Hand-over after my visit to a garden-tool importer. They sell through three DIY chains, each under its own label, and face price talks with each chain every autumn. They want a robotic lawn mower that stays inside a buried boundary wire and returns to their existing dock by itself. They plan 20,000 a year.

**What it must do**
- Keep a lawn of 1,500 m² in trim: every part mown at least twice a week, working twelve hours a day.
- Cut at 30 to 55 mm, set by hand without tools, in steps of 10 mm or less.
- Climb 25° on grass.
- Run 90 minutes on a charge from a 28 V battery, with an average draw of 75 W.
- Notice a bump from any side. It will meet trees, furniture and low stone edges every day.

**Limits**
- At most 750 mm long, 500 mm wide and 310 mm high, for the chains' carton.
- At most 12 kg, so that one person can carry it to the shed.
- IP24. It stays out all season in sun, rain and dew.
- Safety to IEC 60335-2-107, including manual stop and lift sensing.

**What it must fit**
- The dock has two sprung contacts facing the mower's nose, 216 mm apart and 90 mm above the ground. It gives 32 V, held to 1.8 A.

**Selling and service**
- Each chain wants its own colours and badge without new tools.
- Owners change blades and battery with an ordinary screwdriver.
- Factory cost aim: €230 with battery, without dock. The importer expects to be pressed on this every year.

Our shop has machining, sheet-metal and press work, welding, injection moulding, wire and tube bending, and an assembly line. Regular suppliers cover castings, forgings, extrusions, rubber, foam, thermoforming, blow moulding, gears, springs, plating, painting, circuit boards, motors and batteries.

**Design reasoning**

**How much mower 1,500 m² needs**

A 240 mm cutting circle at 0.5 m/s sweeps 0.24 × 0.5 × 3,600 = 432 m² an hour. The pack has seven pairs of 2.5 Ah cells in series at about 3.6 V, so 5 Ah or 126 Wh, which lasts 1.68 h at 75 W. The dock gives 32 × 1.8 = 58 W, so I allow 3.1 h for a charge. Three runs and the two charges between them take 11.2 of the twelve hours and sweep about 2,180 m². In a week that is ten passes on average, enough for random overlap. A wider disc would take more power for area that isn't needed.

**Two driven wheels and two casters**

The mower must turn on the spot at the wire. Two rear wheels with their own motors do that, with casters in front. Four driven wheels would grip better, but two more gearmotors add 1.3 kg and a large share of the cost, so they lose.

The length follows from front to back. The cutter stands 226 mm ahead of the axle and the caster stems 390 mm. There the swivelling casters clear the blade circle by about 9 mm. The nose ends near 483 mm. The blade circle stays about 90 mm inside the shell's sides.

**Climbing 25°**

At the 12 kg limit the slope pulls with 50 N, and rolling drag at a tenth of the weight adds 11 N. On a 102 mm radius each wheel needs 61 × 0.102 / 2 = 3.1 N m. The 42 mm planetary gearmotor, 100:1, is rated at 3.4 N m and peaks at 6.5. One wheel pulling alone needs 6.2 N m, which it can give briefly only if the drag is hardly higher than guessed. At 47 rpm the wheel runs at 0.5 m/s. Starts are held to 0.5 m/s² to help keep the casters down. The gearbox's own bearings carry the wheel, whose middle is 37 mm outside the motor's face. The supplier must confirm that load.

**A shell that feels bumps all round**

A bump strip on the nose would miss hits from the side and tail during a turn. Instead, a light shell floats over a sealed chassis on four rubber posts. It can move 10 mm backward and 5 mm forward and sideways. A magnet at each end faces a three-axis Hall chip in the chassis, so nothing passes through the wall.

With braked wheels at a grip of 0.4, stopping takes at least 0.5² / (2 × 0.4 × 9.81) = 32 mm. A full-speed hit therefore ends on the buffers and ribs. More travel would need a larger opening round the chassis. The knock stays open: its force on the buffers and ribs must be worked out for daily hits, and may call for softer buffers or less speed.

**Low edges and the casters**

Edges under 40 mm pass beneath the skirt and strike a caster. I estimate up to 390 N, still to be tested. The stem is a 10 mm rod, loaded 75 mm below its lower bush: 390 × 75 / 98 = 298 MPa. S235 would yield, so the rod is S355, bent and zinc plated. A 3 mm web on the front bracket carries the tube's load back to the rearmost screw. The rod's fatigue at its lower bush under daily hits, and the bracket's own stress, have still to be worked out.

The stem drops 10 mm when the nose is lifted, and a ring magnet on it reports this.

**Cutting, and setting the height**

A rigid bar would hit a stone with all its mass. Three swinging blades of 2.6 g each fold back instead. At 2,900 rpm each is held out by 0.0026 × 304² × 0.10 = 24 N. The motor drives the disc directly: 0.2 N m × 304 rad/s = 61 W.

Motor, disc and guard ride with a cup on two 8 mm rails. A lever at one side would cock the cup, so a screw on the cutter's own axis lifts it. A fine thread would need many turns and a separate scale. The four-start screw has a 48 mm lead and covers 25 to 65 mm in 300° of the knob, with a click every 5 mm. It doesn't lock itself: 1.4 kg, wet grass included, turns it with up to 14 × 0.048 / (2π) = 0.11 N m. A ball detent holds an estimated 0.25 N m, to be tested.

**Keeping splashes out**

The chassis halves meet at z 137 on a 3 mm sponge cord, squeezed by 30% under fourteen screws. Lip seals close the wheel shafts, an O-ring the height screw's neck, and a bellows the gap round the cup. A vent membrane lets the chassis breathe.

**Materials and tools for 20,000 a year**

This volume pays for injection moulds. A thermoformed shell would need the bosses for its eleven screws glued in, so it is moulded in ASA, which stands sun. Its 3.5 mm walls lean for release, and a slide forms the contact seats.

The cost aim puts the tub, guard and floor covers in PP-GF30. PA6-GF30 is kept for the brackets, post caps, motor cup and disc, which carry more load. One die-cast hub serves both wheels and the disc, so one tool makes 60,000 a year. Four identical halves make the two caster wheels. Blades and contact plates are stamped.

Upper chassis, console, nose trim, lids and wheel covers are separate mouldings. A chain changes colours by changing resin, and its badge fits a 25 by 74 mm recess in the trim.

**Dock, boards and leads**

Two nickel-plated brass plates, 50 by 20 mm, meet the dock's contacts. Their cable enters the chassis through a grommet to a step-down charger, which ends at 29.0 V. The main board sits above the wheel motors; smaller boards serve display, sensors and charger.

The cutter's leads hang in a loop for the 40 mm travel. On the main board only the two wheel motors share a kind of plug, and either fits either socket. Swapped, they would drive the mower backward, so these plugs must be keyed apart. Motors, battery pack, switches, display, bearings, seals and rubber posts are bought.

**Building and opening it**

The rails go into the tub first, then the cutter unit, drives and boards. The top is built up separately and plugged in while held 160 mm above its seat. Funnels find the rails and the screw's neck as it comes down. Bellows, casters, guard, disc and wheels follow from outside, then the battery, and the shell last.

Each blade has one cross-recess screw. The battery lies behind the axle under a cover with four.

**Check against the brief**

- Area: met on average by calculation, ten passes a week against two; that every part gets its two isn't shown, and the spread is to be tested.
- Cutting height: met, 25 to 65 mm in 5 mm steps by hand, against 30 to 55 in 10.
- 25° slope: missed on grip. Torque comes to 3.1 of 3.4 N m, but its rolling drag is a guess and deeper spikes add to it, so it is to be measured with them; grip, the gearbox bearings' load and casters staying down to be tested. At the grip of 0.4 taken for stopping it would slip, as the slope asks for at least tan 25° = 0.47. The tread needs spikes that bite deeper, worked out with the casters' share of the weight and tried on wet grass; they may mark the lawn.
- 90 minutes: met by calculation with a new pack at a steady 75 W, with 7 × 3.6 × 5 / 75 = 1.68 h, or 101 minutes. Two rows of 2 Ah cells would stop at 81 minutes. A third row would cure that, but I hold the smaller pack for cost, so its two rows take cells of 2.5 Ah. They cost more and stretch a charge from 2.5 to about 3.1 h, but three runs and two charges still fit in twelve hours; the run is to be timed, as the charger stops a little short of full at 29.0 V. Cells that fade by 11% use up the margin; the supplier must show how soon three runs a day do that.
- 28 V and 75 W: the pack is of the 28 V class; average draw to be tested.
- Bumps from any side: sensed at both ends of the shell; threshold to be tested. Edges under 40 mm, and under about 110 mm at the tail, miss the shell, so the inertial sensor must catch those; also to be tested.
- Size: met, about 660 by 445 by 281 mm, within 750 by 500 by 310.
- Mass: met, 10.9 of 12 kg, which leaves 1.1 kg for the rear sensor and deeper spikes.
- IP24 and season outdoors: to be tested. The PC-ABS upper chassis and the PC lids need UV-stabilised grades.
- IEC 60335-2-107: lift sensing missed at the tail; the rest to be tested. The stop bar drops a latch that shorts all three motors without the processor. A lift by the tail leaves the casters down, so the inertial sensor must catch it. It can't tell a slow lift from a 25° slope, so the rear needs a lift sensor of its own that stops the blades; its place has to be worked out, and it adds cost.
- Staying inside the wire and finding the dock: two coils on the sensor board pick up the wire; to be tested.
- Dock: met, plates 216 mm apart and 90 mm up.
- Colours and badge: met, by resin and the trim's recess, without new tools.
- Screwdriver service: met, one screw a blade and four for the battery.
- 20,000 a year: served by moulded and stamped parts.
- Cost: not costed; all parts and assembly must be priced against the €230 before release. The PP-GF30 parts, shared hub, two-wheel drive and small pack serve it.

**Tail lift and slope grip**

The model that follows still has the first tread, and no lift sensor at the rear. The sensor and the tread hold up its release, as do the motor plugs and the pricing.

design.py (build123d, millimetres) builds the pieces and their assembly, and ends with product, the parts list, where each made piece names the folder of its shop programs. Its other words: bodies: what moves as one, the first standing still; joins: how the copies of a body hold; joints: a tree, each at 0 in the pose drawn; holds_by: the pair that keeps a setting, or hand, or load; lifted: off the floor for this move; stops: copies that meet at the end of a range; couples: gears, screws, belts and cables; followers: pushed along until they touch; rolls: how it runs on the floor; springs: their two ends; cables: drawn only; order: each copy with the way it comes from, and how far; show: about six seconds of the product at work; along: threaded on before the wire is fixed; flexes: a piece that bends as the hinge; bends: pressed aside as the other moves; yearly: how many are made in a year; spec: the ratings, loads, sizes and flows of such a product; turn: leaves its place by turning; drives: what moves each axis; tools: tool points with their payload. Part 1 of 3:

FILE: design.py
"""X forward, y left, z up; the origin is on the ground under the rear axle."""

import math
from functools import cache

from build123d import *


# ---- Axes
AXLE_Z, WHEEL_Y = 102, 167  # height of the rear axle; inner face of a drive wheel
CUTTER_X, CUT_WIDTH = 226, 240
CUT_LOW, CUT_Z, CUT_HIGH = 25, 50, 65  # cutting height: lowest, as it stands, highest
CASTER_X, CASTER_Y, TRAIL, CASTER_R, CASTER_W = 390, 108, 25, 42, 54
CASTER_DROP, STOP_TRAVEL, STOP_GAP = 10, 3, 0.2
FLOAT, BUMP = 5, 10  # the shell's travel sideways and forward; and backward, in a collision
SHELL_WALL, WALL, THIN = 3.5, 3.5, 2.5  # walls of the shell, the chassis and the small mouldings
DRAFT = math.tan(math.radians(1))
SHUT_OFF = math.tan(math.radians(3))  # the lean of an edge along which cavity and core shut on each other

# ---- Shell. A rib is (corner, points from the bottom up). corner: None where the skin flows through the rib, else the radius there.
# A bare number is a height on the straight line between its neighbours; a fourth figure is that point's own edge radius.
SKIRT_Z, ARCH_R, LIP_IN, ROOT = 40, 103, 0.25, SHELL_WALL / 2  # ROOT rounds the inside corners
HOOD = [  # base, sill edge, sill root, knee, fender edge, fender root, brow, rim
    (None, (484, 0, 30), 60, 78, (480, 0, 94), (477, 0, 122, 11), (464.5, 0, 150), (453, 0, 174), (433, 0, 188)),
    (None, (481, 75, 30), 60, 78, (477, 74, 94), (473, 72, 122, 11), (461, 62, 151), (450, 55, 175), (432, 35, 188)),
    (None, (471, 140, 30), 60, 78, (466, 138, 94), (461, 134, 123, 11), (453, 103, 153), (442, 93, 176), (429, 60, 189)),
    (None, (459, 180, 30), 60, 78, (454, 176, 94), (448, 166, 124, 10), (446, 119, 155), (434, 108, 177), (424, 68, 190)),
    (None, (440, 206, 30), 60, 78, (434, 201, 94), (431, 184, 126, 9), (434, 129, 156), (422, 117, 180), (415, 74, 192)),
    (None, (412, 220, 30), 62, 80, (406, 213, 96), (405, 194, 131, 6), (408, 136, 160), (400, 123, 187), (397, 85, 197)),
    (None, (345, 224, 30), 75, 90, (345, 217, 103), (343, 199, 147, 3), (335, 149, 170), (335, 133, 205), (334, 105, 213)),
    (0, (255, 223, 30), 96, 105, (271, 216, 114), (299, 201, 155), (275, 161, 180), (277, 144, 217), (275, 121, 225)),
    (ROOT, (246, 213, 30), (258, 210, 95), (232, 179, 111), (236, 177, 136), (255, 172, 159), (263, 165, 174), (258, 147, 221), (256, 125, 228)),
    (None, (140, 217, 30), (140, 210.5, 103), (140, 193, 111), 138, (140, 187, 162), 185, (150, 159, 234), (147, 145, 243)),
    (None, (90, 218, 30), (90, 210.5, 106), (100, 198, 113), 140, (105, 194, 165), 190, (106, 165, 236), (110, 149, 245)),
    (0, (50, 212, 30), (50, 206, 106), (55, 202, 125), 150, (62, 198, 172), 198, (74, 186, 225), (88, 151, 245)),
    (0, (20, 208, 30), (20, 204, 106), (22, 202, 130), 155, (28, 198, 180), 205, (42, 189, 231), (41, 119, 260)),
    (None, (-10, 206, 30), (-10, 202, 106), (-10, 200, 130), 155, (-10, 196, 180), 210, (-10, 185, 241), (-15, 112, 259)),
    (9, (-50, 200, 30), (-50, 196, 106), (-50, 194, 130), 155, (-50, 190, 180), 205, (-52, 176, 234), (-76, 105, 255)),
    (4, (-100, 160, 30), (-100, 157, 106), (-100, 155, 130), 150, (-98, 152, 170), 190, (-96, 148, 208), (-112, 98, 226)),
]
HOOD_EDGES, HOOD_ROOM_EDGES = (0, ROOT, 0, 1, ROOT, 0, 0), (ROOT, 0, 0, ROOT, 0, ROOT, 0)  # outside and inside
# The gloss tail panel is moulded with the shell, between two grooves
FENDERS = [  # sections across y from the wheel arch to the tail panel: y, edge radius at the front and at the tail, (x, z) from front to tail
    (217, 0, 0, (100, 30), (95, 105), (82, 150), (48, 184), (1, 197), (-46, 185), (-72, 165), (-87, 141), (-93, 118), (-99, 30)),
    (206, 0, 0, (142, 30), (137, 105), (119, 170), (70, 219), (2, 237), (-64, 220), (-101, 188), (-122, 156), (-133, 122), (-146, 30)),
    (176, 1, 14, (148, 30), (143, 105), (125, 175), (73, 231), (0, 250), (-70, 234), (-115, 201), (-139, 166), (-153, 120), (-166, 30)),
    (140, 8, 14, (147, 30), (142, 105), (123, 173), (71, 228), (0, 247), (-74, 241), (-124, 211), (-149, 172), (-162, 118), (-174, 30)),
    (101, 0, 0, (146, 30), (141, 105), (121, 171), (69, 226), (0, 246), (-76, 248), (-130, 216), (-155, 174), (-168, 116), (-179, 30)),
    (96, ROOT, ROOT, (146, 30), (141, 105), (121, 171), (69, 226), (0, 246), (-74, 245), (-124, 213), (-148, 173), (-160, 116), (-169, 30)),
    (77, 0, 0, (146, 30), (141, 105), (121, 171), (69, 226), (0, 246), (-76, 250), (-134, 219), (-161, 175), (-168, 116), (-174, 30)),
    (0, 36, 36, (146, 30), (141, 105), (121, 171), (69, 226), (0, 246), (-78, 252), (-139, 221), (-167, 175), (-174, 116), (-180, 30)),
]
OPENING = [(None, 433, 0, 188), (6, 429, 67, 189), (None, 397, 86, 197), (None, 334, 106, 213), (None, 256, 126, 228), (None, 147, 145, 243),
           (3, 88, 151, 245), (4, 41, 119, 260), (None, -40, 109, 257), (5, -112, 99, 236), (8, -131, 70, 224), (None, -136, 0, 224)]
LIP_LINE = [(520, 184), (425, 184), (397, 187), (334, 200), (256, 214), (147, 230), (88, 230), (41, 240), (-74, 238), (-118, 214), (-220, 214)]
GATE_X, GATE_Y, GATE_W, GATE_H = 135, 142, 12, 2.6  # the land on each lip where the gate is cut off
TAIL_EDGE = [(-126, 143), (-152, 114), (-220, 111)]

PLATE_AT, PLATE_YAW, PLATE_TILT = (471.5, 108, 90), 10, 3.6  # seat of the left charging plate
BEZEL_W, BEZEL_H, BEZEL_T, PLATE_W, PLATE_H, PLATE_T = 56, 26, 2.6, 50, 20, 0.76
TAB_W, TAB_L, TAB_KEY, TAB_CATCH = 6.3, 13, 3.8, (1.7, 4)  # IEC 61210 tab 6.3 x 0.8, as plated; its detent hole, and that from the tip
TAB_X = PLATE_W / 2 - 2 + 1.5 * PLATE_T
POSTS = {"front": (316, 129, 127), "rear": (-97, 134, 150)}  # x, y and seat of the shell's left posts
POST_D, POST_L, POST_HEX, HEX_H, CAP_T, CAP_REACH, CAP_COLLAR, CUP_GAP = 20, 50, 17, 2, 3, 17, 14, 9
POST_CUP_D = POST_D + 2 * FLOAT + 9.6
BUMP_MAGNETS, MAGNET = [(447.5, -22, 145), (-155.5, 0, 145)], (8, 15, 15)  # blocks, magnetised along x
BUMP_SENSORS = [(420, -22), (-128, 0)]  # three-axis Hall chips in line with them
BUFFER_AT, BUFFER_H, BUFFER_SEAT = (450, 42, 146), 15, 2.8  # the left rubber buffer in the nose
FENDER_RIBS, NOSE_BOSSES = [(160, 135), (180, 122)], [(456, 100, 120), (447, 135, 124)]  # y and lower edge; x, y and tip
CLIP_AT, CLIP_LOOP = (445, 14, 154), (9, -3.7)  # boss of the charging cable's clip; x and z of its loop from there
INNER_CLIP_AT = (345, -26, 114)  # its second clip, on the chassis floor

# ---- Console, lids and nose trim: one crowned roof over sloping sides. A rib is (corner, foot, shoulder).
ROOF, CROWN_R = [(-140, 254), (-100, 262), (-50, 269.5), (15, 273.5), (80, 273), (151, 267.5), (224, 256.5), (298, 240.5), (375, 220), (430, 203)], 600
SPINE = [(None, (418, 0, 191), (399, 0, 213)), (8, (412, 53, 191), (395, 39, 213)), (12, (366, 71, 203), (372, 50, 219)), (None, (310, 77, 216), (298, 57, 238)),
         (None, (240, 79, 230), (224, 63, 253)), (None, (154, 78, 243), (151, 66, 264)), (None, (18, 79, 242), (19, 67, 270)),
         (None, (-50, 78, 236), (-50, 63, 266)), (5, (-106, 73, 230), (-98, 55, 260)), (6, (-120, 55, 230), (-107, 42, 259)), (None, (-123, 0, 230), (-110, 0, 260))]
PLINTH_Z, CONSOLE_X, LID_GAP = 241.5, (19.5, 152), 2
REAR_RIM = [(60, PLINTH_Z), (18, PLINTH_Z), (-160, 225)]
FRONT_RIM = [(100, 248), (154, 242), (244, 229), (321, 214.5), (364, 204.5), (440, 184)]
TRIM_RIM = [(300, 217.6), (364, 203.6), (440, 185.2)]
LID_NOSE = [(358, 195), (374, 213), (374, 260)]  # the line between front lid and trim, seen from the side
BADGE_X, BADGE_Y, GRIP_Z = 336, 43.5, 249
SCOOP = [(0, (214, 27, 246), (214, 27, 250), (214, 16, 282)), (0, (140, 47, 246), (140, 47, 252), (140, 26, 282))]  # the front lid's finger scoop
SCOOP_ROOF = [(130, 280), (220, 258)]
BRIDGE_X, NOTCH_Y, BRIDGE_Z = (66, 118), (44, 49), 259  # the console's bridge; half width of the notch behind and before it
FRONT_HINGE, REAR_HINGE = (366, 213, 6.5), (27, 268, 5)  # x and z of the lids' axes, and their trunnions' diameter
CATCHES, CATCH_D, CATCH_L, CATCH_RISE = {"front": (172, 234, 250), "rear": (-98, 231, 246)}, 8, 3, 3.4  # x, foot and top of the posts under the lids' magnets
REAR_OPEN, LID_LUG, LID_STOP_Y, LID_STOP_Z = 105, 10.5, 39, 260.5  # the open rear lid stands clear of the stop bar, on two ribs
CONSOLE_STEP = (108, 70, 1.2)  # x, y and height of the relief in the console's rim
STOP_X, STOP_L, STOP_W, STOP_FLOOR, STOP_RIM, STOP_GUIDE_Y = 92, 44, 112, 263, 268, 34
STOP_ROOF = [(50, 281.5), (92, 281), (130, 279.5)]
SPRING_D, SPRING_WIRE, SPRING_L, SPRING_FREE = 11.5, 0.7, 12, 18  # under the stop bar
CONSOLE_SCREWS = [(48, 57), (136, 59)]
TRIM_SCREWS, TRIM_GRIP = [(350, 24, 210), (388, 24, 201)], 8.6  # x, y and seat; height of their bosses in the deck

# ---- Chassis
SEAM_Z, FLOOR_Z = 137, 98  # where the halves meet; underside of the floor
OUTLINE = [(None, 438, 0), (8, 432, 66), (8, 408, 88), (30, 270, 123), (15, 130, 150), (15, 84, 152), (12, 45, 127), (20, -55, 119), (15, -112, 103), (15, -140, 62),
           (None, -146, 0)]
SHOULDER = [(421, 0, 188), (417, 56, 188), (392, 73, 195), (262, 106, 222), (135, 127, 231), (98, 128, 231), (50, 100, 233), (-50, 92, 228), (-103, 85, 221),
            (-120, 60, 221), (-124, 0, 221)]
DECK, DECK_R = [(-150, 218), (-50, 231), (20, 235), (112, 236), (187, 233), (246, 227), (305, 216), (364, 203), (405, 193), (450, 182)], 1500
PLINTH = [(None, (164, 0), (151, 0)), (3, (164, 78), (151, 75)), (3, (148, 112), (138, 76)), (3, (112, 122), (98, 86)), (3, (92, 84), (90, 77)), (None, (18, 80), (18, 78)),
          (None, (-50, 79), (-50, 77)), (5, (-103, 74), (-102, 72)), (6, (-118, 54), (-117, 53)), (None, (-121, 0), (-120, 0))]  # corner, foot, top
PANELS = [[(182, 84), (240, 84), (240, 103), (182, 111)], [(249, 84), (304, 82), (304, 90), (249, 101)], [(313, 80), (345, 77), (345, 80), (313, 88)]]
FLANGE_SCREWS = [(432, 66), (408, 88), (270, 123), (129, 149), (44, 128), (-48, 120), (-139, 62)]
SEAL_IN, SEAL_D, GROOVE_W, GROOVE_H = 6.7, 3, 4.4, 2.1
KEYPAD_X, KEYPAD_L, KEYPAD_W, KEYPAD_Z, FILM_T = -43, 100, 104, 245, 0.25
KEY_D, KEY_PROUD, MAT, MAT_Z, MAT_T, PIP_Z = 10, 1.5, (-87, -45, 36), 239.3, 1.4, 237.6
LCD_X, LCD_HEADER, KEYS = -17, (15.5, 13), [(x, y) for x in (-55, -77) for y in (-26, 0, 26)]
BUTTON_Z, BUTTON_H, BUTTON_D, BUTTON_HOLE, BREATHER_AT = 252, 5, 12, 12.2, (92, -60)
SWITCH_X, SWITCH_Z, SWITCH_D = 300, 223, 19  # the main switch, under the front lid
RAIN, RAIN_Z = [(70, 95), (81, 97)], 234.5

# ---- Cutting height: a steep screw on the cutter's own axis gives the whole range in 300 degrees of the knob
PAD_Z, PAD_X, PAD_Y, COLLAR_Z, DIAL_D, KNOB_TOP = 233.5, 32, 60, 237, 62, 246  # the raised pad under the knob sheds rain
LEAD, STARTS, SCREW_D, SCREW_ROOT, SCREW_FOOT, SCREW_TOP, NECK_D = 48, 4, 36, 31.2, 170, 223, 12
GROOVE, FLANK, STUD_PLAY = 7, 32, 0.15  # width of the screw's grooves at the crest, and their flank angle
CLICK, DETENT_R, DETENT_D, BALL_D, BALL_OUT, NOTCH = 5, 24, 6, 5, 1.4, 0.8  # the knob clicks in at every 5 mm of height
DOME_Z, DOME_R, RAIL_Y, RAIL_Z, RAIL_D, RAIL_L, RING_T = 128, 64, 47, 131, 8, 108, 1.21
CUP_FOOT, CUP_TOP, CUP_R, SLEEVE, LEAD_OUT = 29, 149, 36, (116, 165), 131  # above the blades
SLEEVE_D, SLEEVE_BORE, SLEEVE_SLOT = 14.5, 8.2, 1.4  # the left sleeve is round; the right one is a slot, so much longer
NUT_T, NUT_H, NUT_REACH, NUT_TURN = 3, 10, 41, 55
STUD_Z = CUP_TOP + NUT_T
RING_SCREWS = [(CUTTER_X + 55 * math.cos(a), 55 * math.sin(a)) for k in range(8) for a in [math.radians(22.5 + 45 * k)]]

# ---- Cutter and hubs
DISC_R, PIVOT_R, PIVOT_ANGLES, DISC_SEAT, HUB_TURN = 100, CUT_WIDTH / 2 - 26, (36, 156, 276), 11, 45
BLADE_L, BLADE_W, BLADE_T, BLADE_HOLE, BLADE_PITCH, BEVEL = 38, 18, 0.61, 5.3, 13, 15
GUARD_R, GUARD_CORE_R, GUARD_Z, GUARD_SCREW_R, GUARD_ANGLES = 131, 103, 15, 31, (60, 180, 300)
HUB_PCD, HUB_D, HUB_FLANGE, HUB_L, HUB_PILOT, SHAFT_D, SHAFT_FLAT, SHAFT_PLAY, SET_Z = 36, 48, 6, 16, 16, 10, 9, 0.06, 11
HUB_MOUTH, SET_L, DOG_D, DOG_IN = 0.7, 8, 3.5, 2.3  # chamfer of the hub's bore; the set screw, whose dog point stands in a hole in the shaft

# ---- Drive
TYRE_W, TYRE_R, RIM_R, RING_R, SPIKES, HUB_SEAT, COVER_Z = 40, 92, 84, (79, 82.6), 24, 10, 22
SPOKE = [(14, 0.8), (54, 10.5), (63, 42), (55, 45), (47.5, 16.5), (12, 8.5)]  # one arm of a forked spoke, at its face
COVER_WINDOW, COVER_FLAT = [(44, 0), (56, 7.5), (62.5, 23), (67, 12), (68.9, 5.6)], 0.6  # half a window; the flat on the rim that sinks the gate
WHEEL_TURN = {1: 10, -1: 3}
MOTOR_Y, MOTOR_D, MOTOR_L, MOTOR_PCD = 150, 42, 118.5, 35  # face of the 42 mm gearmotor
TROUGH_Y, TROUGH_R, STUB_Y, HOUSING_PCD, HOUSING_LUG, HOUSING_ANGLES = 107, 26, 124, 58, 22, (45, 135, 225, 315)
GASKET_T, GASKET_GAP, FOAM_T, FOAM_GAP, RIM_Z = 1.5, 1.2, 2, 1.4, 131.4  # rubber and foam gaskets, free and fitted; edge of the lower rim
CUTTER_MOTOR_D, CUTTER_MOTOR_L, CUTTER_PCD, CUP_FLOOR, CUP_RING = 48, 70, 34, 3, (41, 1.5)

# ---- Underside
BAY, BAY_Z, BATTERY, COVER_LOW = (-103, -32, 71), 127.5, (68, 138, 42), 80  # x, x, half width; roof; pack
BAY_SCREWS, PANEL_SCREWS = [(-56, 84), (-94, 82)], [(352, 62), (408, 44)]
FLOOR_RIBS = (70, 112, 318), (36, 92)  # x of those across, y of those along
FIN_Z, SPRUE_PAD, FLOOR_MARK = 75.6, 6.4, (60, 26)  # foot of the trough's fins; the pad under its middle; x and size of the round mark in the floor
BATTERY_LEAD, PLUG, PLUG_IN = (-68, 54), (12, 5.2, 13), 5  # hole in the bay's roof, the plug in it, and how deep that sits in the pack
HATCH, PANEL_LOW, GROMMET_X = (358, 414, 32), 90, 402
BRACKET_Z, BRACKET_SCREWS = 112, {"front": [(290, 114), (342, 101), (366, 95)], "rear": [(-66, 112), (-104, 101)]}
BRACKETS = {"front": [(281, 111), (380, 86), (400, 100), (398, 122), (326, 141), (304, 138)], "rear": [(-56, 109), (-62, 122), (-86, 148), (-112, 142), (-113, 93)]}
COVER_EDGE = [(-27, 92), (-102, 90), (-128, 56), (-134, 0)]
PANEL_EDGE = [(None, 423, 0), (6, 418, 55), (10, 388, 57), (6, 348, 77), (4, 332, 82)]
STEM_SEAT, STEM_TUBE, ROD_D, ROD_BEND, ROD_SIDE, ROD_Z, BEARING_Y = 118, 32, 10, 15, 35, 91.5, 15
STEM_TOP, STEM_PIN_Z, AXLE_PIN_Y, ROD_TAP, BUSH_L = STEM_SEAT + STEM_TUBE + 1 + CASTER_DROP, STEM_SEAT - 4.5, BEARING_Y + 2.7, 13, 14
WEB_T, WEB_TOP, WEB_LAND, WEB_FROM = 3, STEM_SEAT + STEM_TUBE - 2, 10, 4  # the front brackets' web: wall, top, level length there, and start ahead of the rearmost screw
BUSH_SEAT, BUSH_PLAY, LIFT_MAGNET = 12, 0.2, (6, 25, 5)
LIFT_SENSOR, LIFT_FACING = (382, 76.5), 14  # the left Hall sensor stands inside the wall and faces its stem

# ---- Boards: underside, and screws
BOARD_T, BOARD_HOLE = 1.6, 3.2
MAIN_Z, MAIN_SCREWS = 150, [(40, 79), (41, 24), (-42, 62), (-94, 56), (-88, 14)]
MAIN_BOARD = [(46, 85), (-84, 85), (-120, 52), (-120, 16), (-131, 6)]
SOCKETS = {"left motor": (36, 48), "cutter": (36, 8), "cutter sensors": (36, -8), "right motor": (36, -48), "battery": (-68, 76), "charge": (-40, -77), "sensor": (8, -77),
           "display": (-80, 0), "stop": (14, 77), "rain": (-6, 77), "main switch": (-35.5, 77)}
SENSOR_SOCKET, DISPLAY_SOCKET = (366, 0), (-42, 0)
SENSOR_Z, SENSOR_SCREWS, SENSOR_BOARD = 150, [(366, 46), (396, 42)], [(423, 26), (416, 44), (396, 71), (390, 78), (372, 82), (360, 77)]
CHARGER_AT, CHARGER_SCREWS, CHARGER_BOARD, CHARGER_SOCKETS = (142, -68, 116), [(24, 18), (-24, 18)], [(28, 22), (-28, 22)], (22, -23)  # its 2 W stay away from the pack
CHARGER_POSTS = [(CHARGER_AT[0] + x, CHARGER_AT[1] + side * y) for x, y in CHARGER_SCREWS for side in (1, -1)]
DISPLAY_Z, DISPLAY_SCREWS, DISPLAY_BOARD = 230.4, [(-12, 44.5), (-46, 42), (-80, 42)], [(3, 48.5), (-88, 48.5)]

# ---------------------------------------------------------------- surfaces


def hermite(p, s, q, t, h, u):
    """Point and slope at u of the cubic from p (slope s) to q (slope t), h long."""
    k, c = u / h, (q - p) / h
    a, b = c * 3 - s * 2 - t, s + t - c * 2
    return p + (s + a * k + b * k * k) * u, s + a * (2 * k) + b * (3 * k * k)


def loop_spans(points, corners, steps):
    """A closed line through points, as Bezier spans: curves that don't overshoot from corner to corner, and a blend at each rounded corner."""
    n, runs, spans = len(points), [], []
    marks = [k for k in range(n) if corners[k] is not None]
    for first, last in zip(marks, marks[1:] + [marks[0] + n]):
        p, h = [points[k % n] for k in range(first, last + 1)], [steps[k % n] for k in range(first, last)]
        chords = [(b - a) / d for a, b, d in zip(p, p[1:], h)]
        s = [Vector(*(math.copysign(min(abs(u * e + v * d) / (d + e), 3 * abs(u), 3 * abs(v)), u) if u * v > 0 else 0 for u, v in zip(a, b)))
             for a, b, d, e in zip(chords, chords[1:], h, h[1:])]
        s = [chords[0] * 2 - s[0], *s, chords[-1] * 2 - s[-1]] if s else chords * 2
        r0, r1 = min(corners[first], 0.45 * h[0]), min(corners[last % n], 0.45 * h[-1])
        (p[0], s[0]), (p[-1], s[-1]) = hermite(p[0], s[0], p[1], s[1], h[0], r0), hermite(p[-2], s[-2], p[-1], s[-1], h[-1], h[-1] - r1)
        h[0] -= r0
        h[-1] -= r1
        runs.append((p, s, h, r0, r1))
    for (p, s, h, _, r1), (q, t, _, r0, _) in zip(runs, runs[1:] + runs[:1]):
        spans += [[p[k], p[k] + s[k] * (d / 3), p[k + 1] - s[k + 1] * (d / 3), p[k + 1]] for k, d in enumerate(h)] if len(p) > 2 else [p]
        if r0:
            spans.append([p[-1], p[-1] + s[-1] * (r1 * 2 / 3), q[0] - t[0] * (r0 * 2 / 3), q[0]])
    return spans


def loop_face(spans):
    return Face(Wire([Edge.make_bezier(*span) if len(span) > 2 else Edge.make_line(*span) for span in spans]))


def shrunk(rings, wall, ends):
    """The rings of the room inside a wall; the flat first and last ring move in by ends."""
    n, turn = len(rings[0]), sum((a.cross(b) for a, b in zip(rings[0], rings[0][1:] + rings[0][:1])), Vector()).normalized()
    way = math.copysign(1, turn.dot(rings[-1][0] - rings[0][0]))
    axis = turn * way
    inward = [[((b[(k + 1) % n] - a[k]).cross(a[(k + 1) % n] - b[k]) * way).normalized() for k in range(n)] for a, b in zip(rings, rings[1:])]
    out = []
    for i, ring in enumerate(rings):
        out.append([])
        for k, p in enumerate(ring):
            normals = [row[j] for row in inward[max(i - 1, 0):i + 1] for j in (k - 1, k)]
            flat = {0: ends[0], len(rings) - 1: -ends[1]}.get(i)
            move = axis * (flat or 0)
            for _ in range(12):
                step = sum((v * (wall - v.dot(move)) for v in normals), Vector()) / len(normals)
                move += step if flat is None else step - axis * step.dot(axis)
            out[-1].append(p + move)
    return out


def skin(rings, corners, edges, wall=0.0, ends=(0, 0)):
    """A solid through closed rings, the first and last flat: ruled between the rings, and blended along those that have an edge radius."""
    radii = [[p[3] if len(p) > 3 else r for p in ring] for ring, r in zip(rings, (0, *edges, 0))]
    rings = [[Vector(*p[:3]) for p in ring] for ring in rings]
    n = len(rings[0])
    steps = [sum((ring[(k + 1) % n] - ring[k]).length for ring in rings) / len(rings) for k in range(n)]
    rings = shrunk(rings, wall, ends) if wall else rings
    bands = []
    for i, ring in enumerate(rings):
        if any(radii[i]):
            a, b = ([p + (q - p) * min(r / (q - p).length, 0.45) for p, q, r in zip(ring, rings[j], radii[i])] for j in (i - 1, i + 1))
            bands.append([a, ring, b])
        else:
            bands.append([ring])
    lines = [[loop_spans(ring, corners, steps) for ring in band] for band in bands]
    strips = [[below[-1], above[0]] for below, above in zip(lines, lines[1:])] + [band for band in lines if len(band) > 1]
    patches = [Face.make_bezier_surface(list(net)) for strip in strips for net in zip(*strip)]
    return Solid(Shell([loop_face(lines[0][0]), *patches, loop_face(lines[-1][0])]))


def filled(rib):
    """A rib's points, with those that are given by their height alone."""
    out = []
    for k, p in enumerate(rib):
        if not isinstance(p, tuple):
            a, b = (next(q for q in side if isinstance(q, tuple)) for side in (rib[k::-1], rib[k:]))
            p = tuple(u + (v - u) * (p - a[2]) / (b[2] - a[2]) for u, v in zip(a[:3], b[:3]))
        out.append(p)
    return out


def hull(ribs, edges=None, wall=0.0, ends=(0, 0)):
    """A body that is the same left and right, from its left ribs, nose to tail."""
    ribs = [(r[0], filled(r[1:])) for r in ribs]
    ribs += [(c, [(p[0], -p[1], *p[2:]) for p in rib]) for c, rib in ribs[::-1] if rib[0][1]]
    rings = list(zip(*(rib for _, rib in ribs)))
    return skin(rings, [c for c, _ in ribs], edges or [0] * (len(rings) - 2), wall, ends)


def inset(half, k, by):
    """Point k of a left half outline of (corner, x, y, ...), moved inward."""
    p = Vector(*half[k][1:3])
    a = Vector(*half[k - 1][1:3]) if k else Vector(half[1][1], -half[1][2]) if not p.Y else Vector(p.X, -p.Y)
    b = Vector(*half[k + 1][1:3]) if k + 1 < len(half) else Vector(half[-2][1], -half[-2][2]) if not p.Y else Vector(p.X, -p.Y)
    u, v = (Vector(-d.Y, d.X).normalized() for d in (p - a, b - p))
    q = p + (u + v) * (by / (1 + u.dot(v)))
    return q.X, q.Y if p.Y else 0


def tub(half, *levels, edges=None):
    """A body over a left half outline, through levels of (z, inset)."""
    return hull([(half[k][0], *((*inset(half, k, by), z) for z, by in levels)) for k in range(len(half))], edges)


def under(line, smooth=False, half=300):
    """All that lies below a line of (x, z)."""
    p = [Vector(x, -half, z) for x, z in line]
    feet = [p[-1], Vector(p[-1].X, -half, -60), Vector(p[0].X, -half, -60), p[0]]
    top = [Edge.make_spline(p)] if smooth else [Edge.make_line(a, b) for a, b in zip(p, p[1:])]
    return Solid.extrude(Face(Wire(top + [Edge.make_line(a, b) for a, b in zip(feet, feet[1:])])), (0, 2 * half, 0))


def roof(line=ROOF, down=0.0, radius=CROWN_R, half=170):
    """All that lies below a crowned roof whose ridge is a line of (x, z)."""
    sag, sections = radius - math.sqrt(radius**2 - half**2), []
    for x, z in line:
        p = [Vector(x, y, h) for y, h in ((half, z - down - sag), (half, 0), (-half, 0), (-half, z - down - sag))]
        sections.append(Wire([Edge.make_three_point_arc(p[3], (x, 0, z - down), p[0]), *(Edge.make_line(a, b) for a, b in zip(p, p[1:]))]))
    return Solid.make_loft(sections)


def height(line, x):
    """z of a line of (x, z) at x."""
    (x0, z0), (x1, z1) = next((a, b) for a, b in zip(line, line[1:]) if (a[0] - x) * (b[0] - x) <= 0)
    return z0 + (z1 - z0) * (x - x0) / (x1 - x0)


# ---------------------------------------------------------------- features


def block(x0, x1, y0, y1, z0, z1):
    return Solid.make_box(x1 - x0, y1 - y0, z1 - z0, Plane((x0, y0, z0)))


def rod(p, q, d, d_end=None):
    """A cylinder or cone from p to q."""
    p, q = Vector(p), Vector(q)
    plane = Plane(p, z_dir=q - p)
    return Solid.make_cone(d / 2, d_end / 2, (q - p).length, plane) if d_end not in (None, d) else Solid.make_cylinder(d / 2, (q - p).length, plane)


def boss(x, y, root, tip, d, draft=DRAFT):
    """An upright boss or core pin, d across at its tip."""
    return rod((x, y, root), (x, y, tip), d + 2 * draft * abs(tip - root), d)


def pilot(x, y, mouth, end, d):
    """An upright cored hole, d across at its mouth."""
    return rod((x, y, mouth), (x, y, end), d, d - 1.1 * DRAFT * abs(end - mouth))


def waisted(x, y, z0, z1, d):
    """A hole that two pins core from its ends, d across where they meet."""
    return [boss(x, y, z, (z0 + z1) / 2, d, 0.55 * DRAFT) for z in (z0, z1)]


def bore(x, y, z0, z1, d):
    return rod((x, y, z0), (x, y, z1), d)


def grown(points, by):
    """A polygon with all its sides moved outward."""
    p = [Vector(*q) for q in points]
    way = math.copysign(1, sum(a.cross(b).Z for a, b in zip(p, p[1:] + p[:1])))
    n = [Vector((b - a).Y, -(b - a).X).normalized() * way for a, b in zip(p, p[1:] + p[:1])]
    return [tuple(q + (u + v) * (by / (1 + u.dot(v))))[:2] for q, u, v in zip(p, n[-1:] + n, n)]


def contour(points, z=0.0, radius=0.0):
    wire = Wire.make_polygon([(x, y, z) for x, y in points])
    return Face(wire).fillet_2d(radius, wire.vertices()).outer_wire() if radius else wire


def prism(points, root, tip, by=0.0, radius=0.0, draft=DRAFT):
    """A polygon, grown by so much at its tip, with draft toward its root."""
    more = draft * abs(tip - root)
    return Solid.make_loft([contour(grown(points, by + more), root, radius and radius + more), contour(grown(points, by), tip, radius)], True)


def rectangle(x0, x1, half):
    return [(x0, -half), (x1, -half), (x1, half), (x0, half)]


def rib(p, q, root, tip, t=1.6):
    a, b = Vector(*p[:2]), Vector(*q[:2])
    n = Vector(-(b - a).Y, (b - a).X).normalized() * (t / 2)
    return prism([tuple(v)[:2] for v in (a + n, b + n, b - n, a - n)], root, tip, draft=0.6 * DRAFT)


def gusset(p, q, root, tip, land=2.3, t=1.6):
    """A rib from p to q at its root, of which only a land at q reaches its tip."""
    a, b = Vector(*p), Vector(*q)
    u = (b - a).normalized()
    n, thin = Vector(-u.Y, u.X), t - 1.2 * DRAFT * abs(tip - root)
    ends = [contour([tuple(v)[:2] for v in (c + n * w / 2, b + n * w / 2, b - n * w / 2, c - n * w / 2)], z) for c, w, z in ((a, t, root), (b - u * land, thin, tip))]
    return Solid.make_loft(ends, True)


def oval(x, y, root, tip, d, long, draft=DRAFT):
    """An upright boss or core, d across at its tip, and drawn out by long toward -x."""
    return prism([(u, y + v) for u, v in rectangle(x - long - d / 2, x + d / 2, d / 2)], root, tip, radius=d / 2 - 0.3, draft=draft)


def funnel(x, y, mouth, end, d):
    """The lead-in of an upright hole that is d across."""
    way = math.copysign(0.5, end - mouth)
    return rod((x, y, mouth - way), (x, y, end + way), d + 1.2 * (abs(end - mouth) + 0.5), d - 0.6)


def across(points, y0, y1):
    """A polygon of (x, z), from y0 to y1."""
    return Solid.extrude(Face(Wire.make_polygon([(x, y0, z) for x, z in points])), (0, y1 - y0, 0))


def section(*points):
    """A polygon of (r, z), to revolve about z; a third figure is the radius of that corner."""
    face = Face(Wire.make_polygon([(r, 0, z) for r, z, *_ in points]))
    for r, z, radius in (p for p in points if len(p) > 2):
        face = face.fillet_2d(radius, face.vertices().sort_by_distance((r, 0, z))[:1])
    return face


def both(points):
    """Each point on the left and on the right."""
    return [(p[0], side * p[1], *p[2:]) for p in points for side in (1, -1)]


def whole(half):
    """A polygon from its left half."""
    return [*half, *((x, -y) for x, y in half[::-1] if y)]


def polar(r, angles):
    return [(r * math.cos(math.radians(a)), r * math.sin(math.radians(a))) for a in angles]


def pattern(shape, count, start=0.0):
    return [shape.rotate(Axis.Z, start + 360 * k / count) for k in range(count)]


def join(*shapes):
    """Adds features to the part that is being built."""
    add(list(shapes), clean=False)


def cut(*shapes):
    """Takes features out of the part that is being built."""
    add(list(shapes), mode=Mode.SUBTRACT, clean=False)


def common(a, *others):
    for b in others:
        a = Compound(a.intersect(b).solids())
    return a


def creases(shape, way, least):
    """The edges at which a shape's skin turns by more than least degrees, outward (way 1) or inward (way -1), each with its two faces."""
    sides = {}
    for face in shape.faces():
        for edge in face.edges():
            sides.setdefault(edge, []).append(face)
    pairs = [(edge, *faces) for edge, faces in sides.items() if len(faces) == 2]
    return [(edge, a, b) for edge, a, b in pairs for u, v in [(a.normal_at(edge @ 0.5), b.normal_at(edge @ 0.5))]
            if u.get_angle(v) > least and way * u.cross(v).dot(edge % 0.5) > 0]


def rounded(shape, radius, way=1, low=-math.inf, high=math.inf, least=35, which=all):
    """A shape with a radius on its edges (way 1) or in its inside corners (way -1): those of which all, or any part, lies between two heights."""
    solid = shape.solid()
    return solid.fillet(radius, [edge for edge, *_ in creases(solid, way, least) if which(low <= (edge @ t).Z <= high for t in (0, 0.5, 1))])


def cove(shape, way, where, along, size):
    """A hollow bead, size wide on either wall, for a crease that runs on over other creases; where picks its points, and it runs roughly along a direction."""
    sections = []
    for edge, a, b in creases(shape, way, 30):
        count = math.ceil(edge.length / 10) if edge.length > size else 0
        for p, d in ((edge @ t, edge % t) for k in range(count) for t in [(k + 0.5) / count]):
            if where(p):
                u, v = (a.normal_at(p).cross(d), d.cross(b.normal_at(p)))[::1 if d.dot(Vector(along)) > 0 else -1]
                first, last = (p + e * size - (f - e * e.dot(f)).normalized() * (size / 10) for e, f in ((u, v), (v, u)))
                back = p - (u + v).normalized() * (size / 2)
                bead = Wire([Edge.make_bezier(first, p + (u + v) * (size / 8), last), Edge.make_line(last, back), Edge.make_line(back, first)])
                sections.append((p.dot(Vector(along)), bead))
    return Solid.make_loft([bead for _, bead in sorted(sections, key=lambda s: s[0])], True)


HUB_HOLES, CUTTER_HOLES, MOTOR_HOLES = polar(HUB_PCD / 2, (0, 120, 240)), polar(CUTTER_PCD / 2, (0, 120, 240)), polar(MOTOR_PCD / 2, (0, 90, 180, 270))
GUARD_HOLES, HOUSING_HOLES = polar(GUARD_SCREW_R, GUARD_ANGLES), polar(HOUSING_PCD / 2, HOUSING_ANGLES)
NUT_HOLES, HEIGHTS = polar(NUT_REACH, (NUT_TURN, NUT_TURN + 180)), range(CUT_LOW, CUT_HIGH + 1, CLICK)


def hexagon(flats):
    return polar(flats / math.sqrt(3), range(0, 360, 60))


def hex_key(root, way, d):
    """A ring that holds a post's hexagon against turning, with a lead-in."""
    return boss(0, 0, root - way, root + way * (HEX_H - 0.2), d).cut(prism(hexagon(POST_HEX + 0.2), root + way * HEX_H, root, draft=0.15))


def knob_turn(cutting_height):
    return (CUT_Z - cutting_height) * 360 / LEAD


# ---------------------------------------------------------------- shell


@cache
def shell_body(wall=0.0):
    ribs = []
    for corner, *points in HOOD:
        brow, rim = Vector(*points[-2]), Vector(*points[-1])
        past = rim + (rim - brow).normalized() * 12
        ribs.append((ROOT if wall and corner == 0 else corner, *points[:-1], tuple(past), (150 + (rim.X - 150) * 0.7, rim.Y * 0.4, 275)))
    hood = hull(ribs, HOOD_ROOM_EDGES if wall else HOOD_EDGES, wall, (-wall, wall))
    rows = FENDERS + [(-y, *rest) for y, *rest in FENDERS[-2::-1]]
    least = lambda y: ROOT if wall and 0 < abs(y) < FENDERS[0][0] else 0
    rings = [[(x, y, z, max(front if k < 5 else tail, least(y))) for k, (x, z) in enumerate(line)] for y, front, tail, *line in rows]
    return hood.fuse(skin(rings, [0, *[None] * 8, 0], [0] * (len(rings) - 2), wall, (wall, wall)).cut(block(-300, 300, -300, 300, 0, 36 - wall)))


def shell_opening(by=0.0):
    ribs = [(c, (*inset(OPENING, k, 9 - by), 160), (*inset(OPENING, k, 20 * LIP_IN - by), z - 20), (*inset(OPENING, k, -12 * LIP_IN - by), z + 12),
             (*inset(OPENING, k, -8 - by), 300)) for k, (c, x, y, z) in enumerate(OPENING)]
    return hull(ribs)


def shell_underside():
    """What lies under the skirt, the wheel arches and the tail edge."""
    a, front, top = math.radians(25), ARCH_R + 1, AXLE_Z + 4
    p = [Vector(x, -300, z) for x, z in [(front, top), (front + (top - SKIRT_Z) * SHUT_OFF, SKIRT_Z), (560, SKIRT_Z), (560, -60), (TAIL_EDGE[-1][0], -60),
                                         *TAIL_EDGE[::-1], (1 - ARCH_R * math.cos(a), AXLE_Z + ARCH_R * math.sin(a))]]
    arch = Edge.make_three_point_arc(p[-1], (1, -300, AXLE_Z + ARCH_R), p[0])
    return Solid.extrude(Face(Wire([*(Edge.make_line(u, v) for u, v in zip(p, p[1:])), arch])), (0, 600, 0))


def plate_place(side):
    """The seat of a charging plate: z points out of the shell, x along the plate."""
    x, y, z = PLATE_AT
    return Pos(x, side * y, z) * Rot(0, 0, side * PLATE_YAW) * Rot(0, -PLATE_TILT, 0) * Location(Plane.YZ)


def cap_screws():
    return [(x + way * CAP_REACH, y, z + POST_L + CAP_T) for x, y, z in both(POSTS.values()) for way in (1, -1)]


def gate_lands(start=GATE_Y):
    z = height(LIP_LINE, GATE_X)
    return [block(GATE_X - GATE_W / 2, GATE_X + GATE_W / 2, *sorted((side * start, side * (GATE_Y + 3.4))), z, z + GATE_H) for side in (1, -1)]


def magnet_pocket(x, y, z):
    outline = [(u, y + v) for u, v in rectangle(x - MAGNET[0] / 2, x + MAGNET[0] / 2, MAGNET[1] / 2)]
    return prism(outline, 218, z, 1.4, 1.4, 0.6 * DRAFT).cut(prism(outline, z - 1, z + MAGNET[2], 0.05, draft=0.55 * DRAFT), prism(outline, z, 219, -1.4, 1.4, 0.55 * DRAFT))


def shell_room():
    """What the core forms, with a cove at the root of the lip and of each rib that takes a collision."""
    x, y = FLANGE_SCREWS[0]  # ribs before and beside the chassis' front ears end the nose's travel
    stops = both([(x + 8.7 + BUMP, y, SEAM_Z - 6), (x - 1, y + 9.7 + FLOAT, SEAM_Z - 5)])
    lip = shell_opening(SHELL_WALL)
    room = shell_body(SHELL_WALL).cut(lip.cut(under(LIP_LINE)), *(rib((x, y), (480, y), 190, z, 2) for x, y, z in stops))
    on_lip = lambda p, deep: p.Z > height(LIP_LINE, p.X) + deep and lip.shell().distance_to(p) < 0.01
    coves = [cove(room, 1, lambda p: side * p.Y > 0 and on_lip(p, 4) and p.X > -125, (1, 0, 0), 3) for side in (1, -1)]
    coves.append(cove(room, 1, lambda p: p.X < -128 and on_lip(p, 1), (0, 1, 0), 2).cut(under(LIP_LINE)))
    coves += [cove(room, 1, lambda p: p.X > x + 1 and p.Z > z + 2 and 0.9 < side * (p.Y - y) < 1.7, (1, 0, -1), 2.5) for x, y, z in stops for side in (1, -1)]
    return room.cut(*coves)


def make_shell():
    screws = [*((*p, 4.2) for p in cap_screws()), (*CLIP_AT, 3.5), *((*p, 2.9) for p in both([BUFFER_AT, *NOSE_BOSSES]))]
    inside = [boss(x, y, top, z, 2 * d, 0.6 * DRAFT).cut(pilot(x, y, z - 1, top + 1, round(0.83 * d, 1))) for x, y, z, d in screws for top in [z + 60]]
    inside += [magnet_pocket(*p) for p in BUMP_MAGNETS]
    inside += [rib((x + 2, y), (480, y), 180, z + 0.5) for x, y, z in both([BUFFER_AT])]
    inside += [rib((275, y), (470, y), 185, z) for y, z in ((side * y, z) for y, z in FENDER_RIBS for side in (1, -1))]
    arch_roots = [cove(shell_body(), -1, lambda p: side * p.Y > 170 and 78 < p.X < 140 and p.Z > 113, (-1, 0, 2), 2.5) for side in (1, -1)]
    with BuildPart() as shell:
        join(shell_body(), *arch_roots)
        cut(shell_underside(), shell_opening())
        cut(shell_room().cut(*inside))
        join(*gate_lands())
        for side in (1, -1):  # a seat for each bezel, and slots for its tabs
            seat = plate_place(side)
            cut(seat * prism(rectangle(-BEZEL_W / 2, BEZEL_W / 2, BEZEL_H / 2), 4, 0, 0.2, 5.2, 0.25))
            for way in (1, -1):
                p = (seat * Pos(way * TAB_X, 0, -2)).position
                cut(block(p.X - 9, p.X + 6, p.Y - 2.2, p.Y + 2.2, p.Z - 4.6, p.Z + 4.6))
    return shell.part


def plate_in_bezel():
    return make_charging_plate().translate((0, 0, BEZEL_T - PLATE_T))

def make_plate_bezel():
    """It is moulded round the charging plate; a collar seals each tab."""
    with BuildPart() as bezel:
        join(prism(rectangle(-BEZEL_W / 2, BEZEL_W / 2, BEZEL_H / 2), 0, BEZEL_T, -0.2, 4.8, 0.07))
        join(*(prism(rectangle(x - 1.4, x + 1.4, TAB_W / 2 + 1), 0.5, -3.6) for x in (TAB_X, -TAB_X)))
        cut(plate_in_bezel())
    return bezel.part


def make_charging_plate():
    """The bezel keys through a hole in each tab; one tab takes the lead's push-on terminal."""
    root = PLATE_W / 2 - 2
    with BuildPart() as plate:
        with BuildSketch():
            RectangleRounded(PLATE_W, PLATE_H, 2.5)
            with GridLocations(PLATE_W, 0, 2, 1):  # a relief beside each bend
                Rectangle(4, TAB_W + 2, mode=Mode.SUBTRACT)
        extrude(amount=PLATE_T)
        with BuildSketch(Plane.XZ) as tab:
            with Locations((root, -PLATE_T)):
                Circle(2 * PLATE_T)
                Circle(PLATE_T, mode=Mode.SUBTRACT)
                Rectangle(3, 3, align=Align.MIN, mode=Mode.INTERSECT)
            with Locations((root + PLATE_T, -PLATE_T)):
                Rectangle(PLATE_T, TAB_L, align=(Align.MIN, Align.MAX))
            mirror(about=Plane.YZ)
        extrude(amount=TAB_W / 2, both=True)
        cut(*(rod((-PLATE_W, 0, -z), (PLATE_W, 0, -z), d) for d, z in ((2, TAB_KEY), (TAB_CATCH[0], PLATE_T + TAB_L - TAB_CATCH[1]))))
    return plate.part


def make_post_cap():
    with BuildPart() as cap:
        with BuildSketch():
            SlotCenterToCenter(2 * CAP_REACH, 11)
            Circle(POST_D / 2 + 2)
        extrude(amount=CAP_T)
        revolve(section((POST_D / 2 + 0.15, 0), (POST_D / 2 + 2, 0), (POST_D / 2 + 1.85, -CAP_COLLAR), (POST_D / 2 + 0.4, -CAP_COLLAR)), Axis.Z)
        join(hex_key(0, -1, POST_D + 2))
        cut(bore(0, 0, -1, 4, 5.5), *(bore(way * CAP_REACH, 0, -1, 4, 4.6) for way in (1, -1)))
    return cap.part


# ---------------------------------------------------------------- console, lids, trim and stop bar


@cache
def spine(wall=0.0):
    ribs = []
    for corner, foot, shoulder in SPINE:
        a, b = Vector(*foot), Vector(*shoulder)
        a, b = a - (b - a) * (14 / (b - a).Z), b + (b - a) * (7 / (b - a).Z)
        ribs.append((corner, (a.X, a.Y, 165), tuple(a), tuple(b), (b.X, b.Y * 0.98, 295)))
    return common(hull(ribs, None, wall, (-wall, wall)), roof(down=wall))


def spine_room():
    return rounded(spine(THIN), THIN / 2, low=200, least=20)


def behind(line, by=0.0):
    """All that lies behind a rising line of (x, z)."""
    return across([(-200, 150), (line[0][0] + by, 150), *((x + by, z) for x, z in line), (line[-1][0] + by, 300), (-200, 300)], -120, 120)


def badge(by=0.0):
    """The tongue of the trim, between the arms of the front lid."""
    return prism(rectangle(BADGE_X, 400, BADGE_Y), 190, 235, by - 0.3, 2)


def badge_window():
    """The gap between the arms of the front lid; its rear edge leans more than its sides."""
    rear = lambda z: BADGE_X - 2 + (height(ROOF, BADGE_X) - z) * SHUT_OFF
    return Solid.make_loft([contour(rectangle(rear(z), 400, BADGE_Y + 0.3 + more), z, 2 + more) for z in (250, 190) for more in [(z - 190) * DRAFT]], True)


def behind_lid_tip():
    (x, z), (_, top) = LID_NOSE[1:]
    return behind([*LID_NOSE[:2], (x - (top - z) * SHUT_OFF, top)])


def cheek_profile():
    """A cheek stiffens each arm of the front lid."""
    x, z, _ = FRONT_HINGE
    return across([(x - 62, 245), (x - 22, z), (380, z), (380, 245)], -60, 60)


def trunnion_slot(hinge, half, lead=0.0, depth=35):
    """A slot, open downward, whose round end is the upper half of a lid's bearing; its rear side leads the trunnion in."""
    (x, z), r = hinge[:2], hinge[2] / 2 + 0.15
    wide = r + depth * SHUT_OFF
    side = [(x - wide - lead, z - depth), (x + wide, z - depth), (x + r, z), (x - r, z), (x - r - 1.3 * SHUT_OFF, z - 1.3)]
    return across(side, -half, half).fuse(rod((x, -half, z), (x, half, z), 2 * r))


def front_slot():
    return trunnion_slot(FRONT_HINGE, BADGE_Y + 1, 11.3, 14)


def scoop(wall=0.0):
    return common(hull(SCOOP, None, wall, (-wall, -wall)), under([(x, z - wall) for x, z in SCOOP_ROOF]))


def front_lid_body(wall=0.0):
    return spine(wall).fuse(scoop(wall))


def catch_boss(end):
    """It holds a lid's magnet over the head of a steel screw, by which the gap is set."""
    x, z = CATCHES[end][0], CATCHES[end][2] + CATCH_RISE
    return boss(x, 0, 280, z, CATCH_D + 2.8).cut(bore(x, 0, z - 1, z + CATCH_L, CATCH_D + 0.1), boss(x, 0, z, 281, CATCH_D - 1.6, 0.55 * DRAFT))


def make_front_lid():
    x, z, d = FRONT_HINGE
    cheeks = [common(rib((300, y), (380, y), 250, 210, 3.5), cheek_profile()) for y in (BADGE_Y + 2.2, -BADGE_Y - 2.2)]
    with BuildPart() as lid:
        join(common(front_lid_body(), behind_lid_tip()))
        cut(spine_room().fuse(rounded(scoop(THIN), THIN / 2, low=253)).cut(*cheeks, catch_boss("front")), under(FRONT_RIM, True))
        cut(block(-200, CONSOLE_X[1] + 1, -120, 120, 150, 300), badge_window())
        join(*(rod((x, side * (BADGE_Y - 6), z), (x, side * (BADGE_Y + 3.4), z), d) for side in (1, -1)))
    return lid.part


def hinge_barrel(wall=0.0):
    (x, z, _), y = REAR_HINGE, NOTCH_Y[0] - 1 - wall
    return rod((x, -y, z), (x, y, z), 12 - 2 * wall).fuse(block(10, x, -y, y, z - 3, z + 3.6 - wall))


def make_rear_lid():
    x, z, d = REAR_HINGE
    edge = CONSOLE_X[0] - LID_GAP
    grip = prism(whole([(-105, 51), (-123, 49), (-127, 30)]), GRIP_Z, GRIP_Z + 2.4, radius=3)
    body = common(spine(), block(-200, edge, -120, 120, 150, 300)).fuse(grip)
    with BuildPart() as lid:
        join(body, *(cove(body, -1, lambda p: abs(p.Z - face) < 0.01, (0, 1, 0), 2) for face in (GRIP_Z, GRIP_Z + 2.4)))
        cut(spine_room().cut(catch_boss("rear")), under(REAR_RIM))
        join(hinge_barrel().cut(hinge_barrel(THIN), block(-20, 40, -60, 60, 200, z), common(spine(THIN / 2), block(0, edge - 1.5, -60, 60, 200, 300))))
        join(*(rod((x, side * (NOTCH_Y[0] - 3), z), (x, side * (NOTCH_Y[0] + 5), z), d) for side in (1, -1)))
        join(*(block(x + 4.5, x + LID_LUG, y - 3.6, y + 3.6, z, z + 2.4) for y in (LID_STOP_Y, -LID_STOP_Y)))  # these lugs meet the deck's ribs
    return lid.part


def console_notches(by=0.0):
    return [prism(rectangle(x0, x1, half), 285, 235, by - 0.5, 3 + by, 2 * DRAFT) for x0, x1, half in ((0, BRIDGE_X[0] - 1, NOTCH_Y[0]), (BRIDGE_X[1] + 1, 170, NOTCH_Y[1]))]


def stop_pocket(by=0.0):
    return prism(rectangle(STOP_X - STOP_L / 2, STOP_X + STOP_L / 2, STOP_W / 2), 285, STOP_FLOOR - by, by + 0.5, 3 + by)


def console_underside():
    """What lies under the console's rim and under its bridge."""
    x, y, high = CONSOLE_STEP
    steps = [block(x, 200, *sorted((side * y, side * 110)), 230, PLINTH_Z + high) for side in (1, -1)]
    return block(-200, 300, -120, 120, 150, PLINTH_Z).fuse(prism(rectangle(BRIDGE_X[0] - 9, BRIDGE_X[1] + 9, NOTCH_Y[0] - 6), 230, BRIDGE_Z, draft=0.1), *steps)


def console_body(wall=0.0):
    return common(spine(wall), prism(rectangle(*CONSOLE_X, 110), 235, 280, -wall, draft=0.6 * DRAFT))


def make_console():
    bosses = [boss(x, y, 280, PLINTH_Z, 7.5).cut(pilot(x, y, 240, 281, 2.9)) for x, y in both(CONSOLE_SCREWS)]
    room = rounded(console_body(THIN).cut(*console_notches(THIN), stop_pocket(THIN)), THIN / 2, low=PLINTH_Z + 9, which=any)
    with BuildPart() as console:
        join(console_body())
        cut(*console_notches(), console_underside(), rounded(stop_pocket(), THIN / 2, high=STOP_FLOOR + 1))
        cut(room.cut(*bosses))
        cut(trunnion_slot(REAR_HINGE, NOTCH_Y[0] + 6))
        # Loose holes for the stop bar's posts, and a slot for its plunger and legs
        cut(*(bore(STOP_X, y, 250, 264, 8.2) for y in (STOP_GUIDE_Y, -STOP_GUIDE_Y)), prism(rectangle(STOP_X - 5, STOP_X + 5, 13.5), 250, 264, radius=3))
    return console.part


def trim_body(wall=0.0):
    return spine(wall).cut(behind(LID_NOSE, LID_GAP + 0.5).cut(badge(-wall)))


def trim_drains():
    return [prism(rectangle(408, 425, 0.6), 185, 193.6, draft=SHUT_OFF).translate((0, y, 0)) for y in range(-25, 26, 5)]


def make_nose_trim():
    bosses = [boss(x, y, 240, z, 7.5).cut(pilot(x, y, z - 1, 241, 2.9)) for x, y, z in both(TRIM_SCREWS)]
    bosses += [rib((LID_NOSE[1][0] + LID_GAP + 0.7, y), (392, y), 230, 204, 2.5) for y in (BADGE_Y + 1.6, -BADGE_Y - 1.6)]  # the open lid bears on these
    tongue = rounded(common(spine(THIN), badge(-THIN), block(300, 382, -60, 60, 150, 260)), THIN / 2, low=205)
    with BuildPart() as trim:
        join(common(trim_body(), tub([(corner, x, y) for corner, (x, y, _), _ in SPINE], (180, 0.5), (240, 1.6))))  # its rim ends in a land
        cut(under(TRIM_RIM), spine(THIN).cut(behind(LID_NOSE, LID_GAP + 0.5)).fuse(tongue).cut(*bosses))
        cut(front_slot())
        cut(prism(rectangle(BADGE_X + 6, BADGE_X + 31, 37), 245, 210, radius=5).cut(roof(down=0.5)))
        cut(*trim_drains())
    return trim.part


def stop_body(wall=0.0):
    half = [(3, STOP_X + STOP_L / 2, STOP_W / 2), (3, STOP_X - STOP_L / 2, STOP_W / 2)]
    return common(tub(half, (STOP_RIM - wall, wall), (STOP_RIM + 4, wall + 0.2), (STOP_RIM + 16, wall + 5)), roof(STOP_ROOF, wall, 400, 80))


def make_stop_bar():
    """It floats on its springs; two legs land beside the switch, which opens after 0.8 of its 3 mm. Hit at an end or an edge, the bar tips about
    the far rim of a wide washer, and still presses the switch by 1.6 or more."""
    seat, foot, tip = STOP_FLOOR + SPRING_L, STOP_FLOOR - THIN, BUTTON_Z + BUTTON_H + STOP_GAP
    legs = rib((STOP_X, -12), (STOP_X, 12), 290, BUTTON_Z + STOP_TRAVEL, 1.8).cut(block(STOP_X - 4, STOP_X + 4, -7.6, 7.6, BUTTON_Z, tip + 0.5))
    guides = [boss(STOP_X, y, 290, foot, 7.3, 0.55 * DRAFT).fuse(boss(STOP_X, y, 290, seat, 12.5)).cut(pilot(STOP_X, y, foot - 1, 291, 2.9))
              for y in (STOP_GUIDE_Y, -STOP_GUIDE_Y)]
    plunger = boss(STOP_X, 0, 290, tip, 7.5).fuse(legs).cut(boss(STOP_X, 0, BUTTON_Z, 291, 2.6, 0.55 * DRAFT))
    with BuildPart() as bar:
        join(stop_body())
        cut(rounded(stop_body(THIN), THIN / 2, low=STOP_RIM + 5))
        join(*(common(s, roof(STOP_ROOF, THIN / 2, 400, 80)) for s in (*guides, plunger)))
    return bar.part


# ---------------------------------------------------------------- chassis


def keypad_deck(wall=0.0):
    return prism(rectangle(KEYPAD_X - KEYPAD_L / 2, KEYPAD_X + KEYPAD_L / 2, KEYPAD_W / 2), 210 - wall, KEYPAD_Z - wall, 1.5 - wall, 6 - wall, 2 * DRAFT)


@cache
def upper_blocks(wall=0.0):
    ribs = []
    for k, (x, y, z) in enumerate(SHOULDER):
        a = Vector(*inset(OUTLINE, k, 7), SEAM_Z + 3)
        slope = (Vector(x, y, z) - a) / (z - a.Z)
        ribs.append((OUTLINE[k][0], tuple(a - slope * 6), tuple(a + slope * (250 - a.Z))))
    body = common(hull(ribs, None, wall, (-wall, wall)), roof(DECK, wall, DECK_R))
    plinth = hull([(c, (*foot, 205), (*foot, 229), (*top, PLINTH_Z)) for c, foot, top in PLINTH], None, wall, (-wall, wall))
    if wall:
        plinth = plinth.cut(block(-200, 200, -150, 150, 150, 212))
    plinth = plinth.cut(across([(18, PLINTH_Z - wall), (REAR_RIM[2][0], REAR_RIM[2][1] - wall), (-160, 260), (18, 260)], -120, 120))
    towers = [boss(x, 0, z - 22, z - wall, 34 - 2 * wall, 0.1) for x, z in ((STOP_X, BUTTON_Z), (SWITCH_X, SWITCH_Z))]
    pad = prism(rectangle(CUTTER_X - PAD_X, CUTTER_X + PAD_X, PAD_Y), 215, PAD_Z - wall, -wall, PAD_X - 6 - wall, 0.1)
    return body, plinth, keypad_deck(wall), pad, *towers


def upper_body(wall=0.0):
    body, *raised = upper_blocks(wall)
    return body.fuse(*raised)


def upper_outside():
    """With its flange, and a radius at the root of each wall."""
    body, plinth, keypad, pad, stop_tower, switch_tower = upper_blocks()
    body = rounded(body.fuse(plinth), 1.5, -1, least=5).cut(block(-200, 500, -200, 200, 100, SEAM_Z + 1))
    return rounded(body.fuse(flange(SEAM_Z - 3, SEAM_Z + 3, 0, 0.2, 17), keypad, pad, stop_tower, switch_tower), WALL / 2, -1, SEAM_Z + 2, least=60)


def upper_room():
    body, plinth, *raised = upper_blocks(WALL)
    coves = [cove(plinth, 1, lambda p: side * p.Y > 60 and p.X < 90 and p.Z > 220, (1, 0, 0), 2.5) for side in (1, -1)]
    return rounded(body, WALL / 2, low=170).fuse(plinth.cut(*coves), *(rounded(s, WALL / 2, low=216) for s in raised))


def flange(low, high, inset_low, inset_high, ear):
    """The chassis outline with an ear at each screw; ear is the diameter that belongs to no inset."""
    return tub(OUTLINE, (low, inset_low), (high, inset_high)).fuse(*(rod((x, y, low), (x, y, high), ear - 2 * inset_low, ear - 2 * inset_high)
                                                                     for x, y in both(FLANGE_SCREWS)))


def cradle(hinge, y, root):
    """A post that closes a trunnion's slot from below."""
    x, z, d = hinge
    return prism([(x - 2.2, y - 1.5), (x + 2.2, y - 1.5), (x + 2.2, y + 1.5), (x - 2.2, y + 1.5)], root, z - d / 2 - 0.1, draft=0.6 * DRAFT)
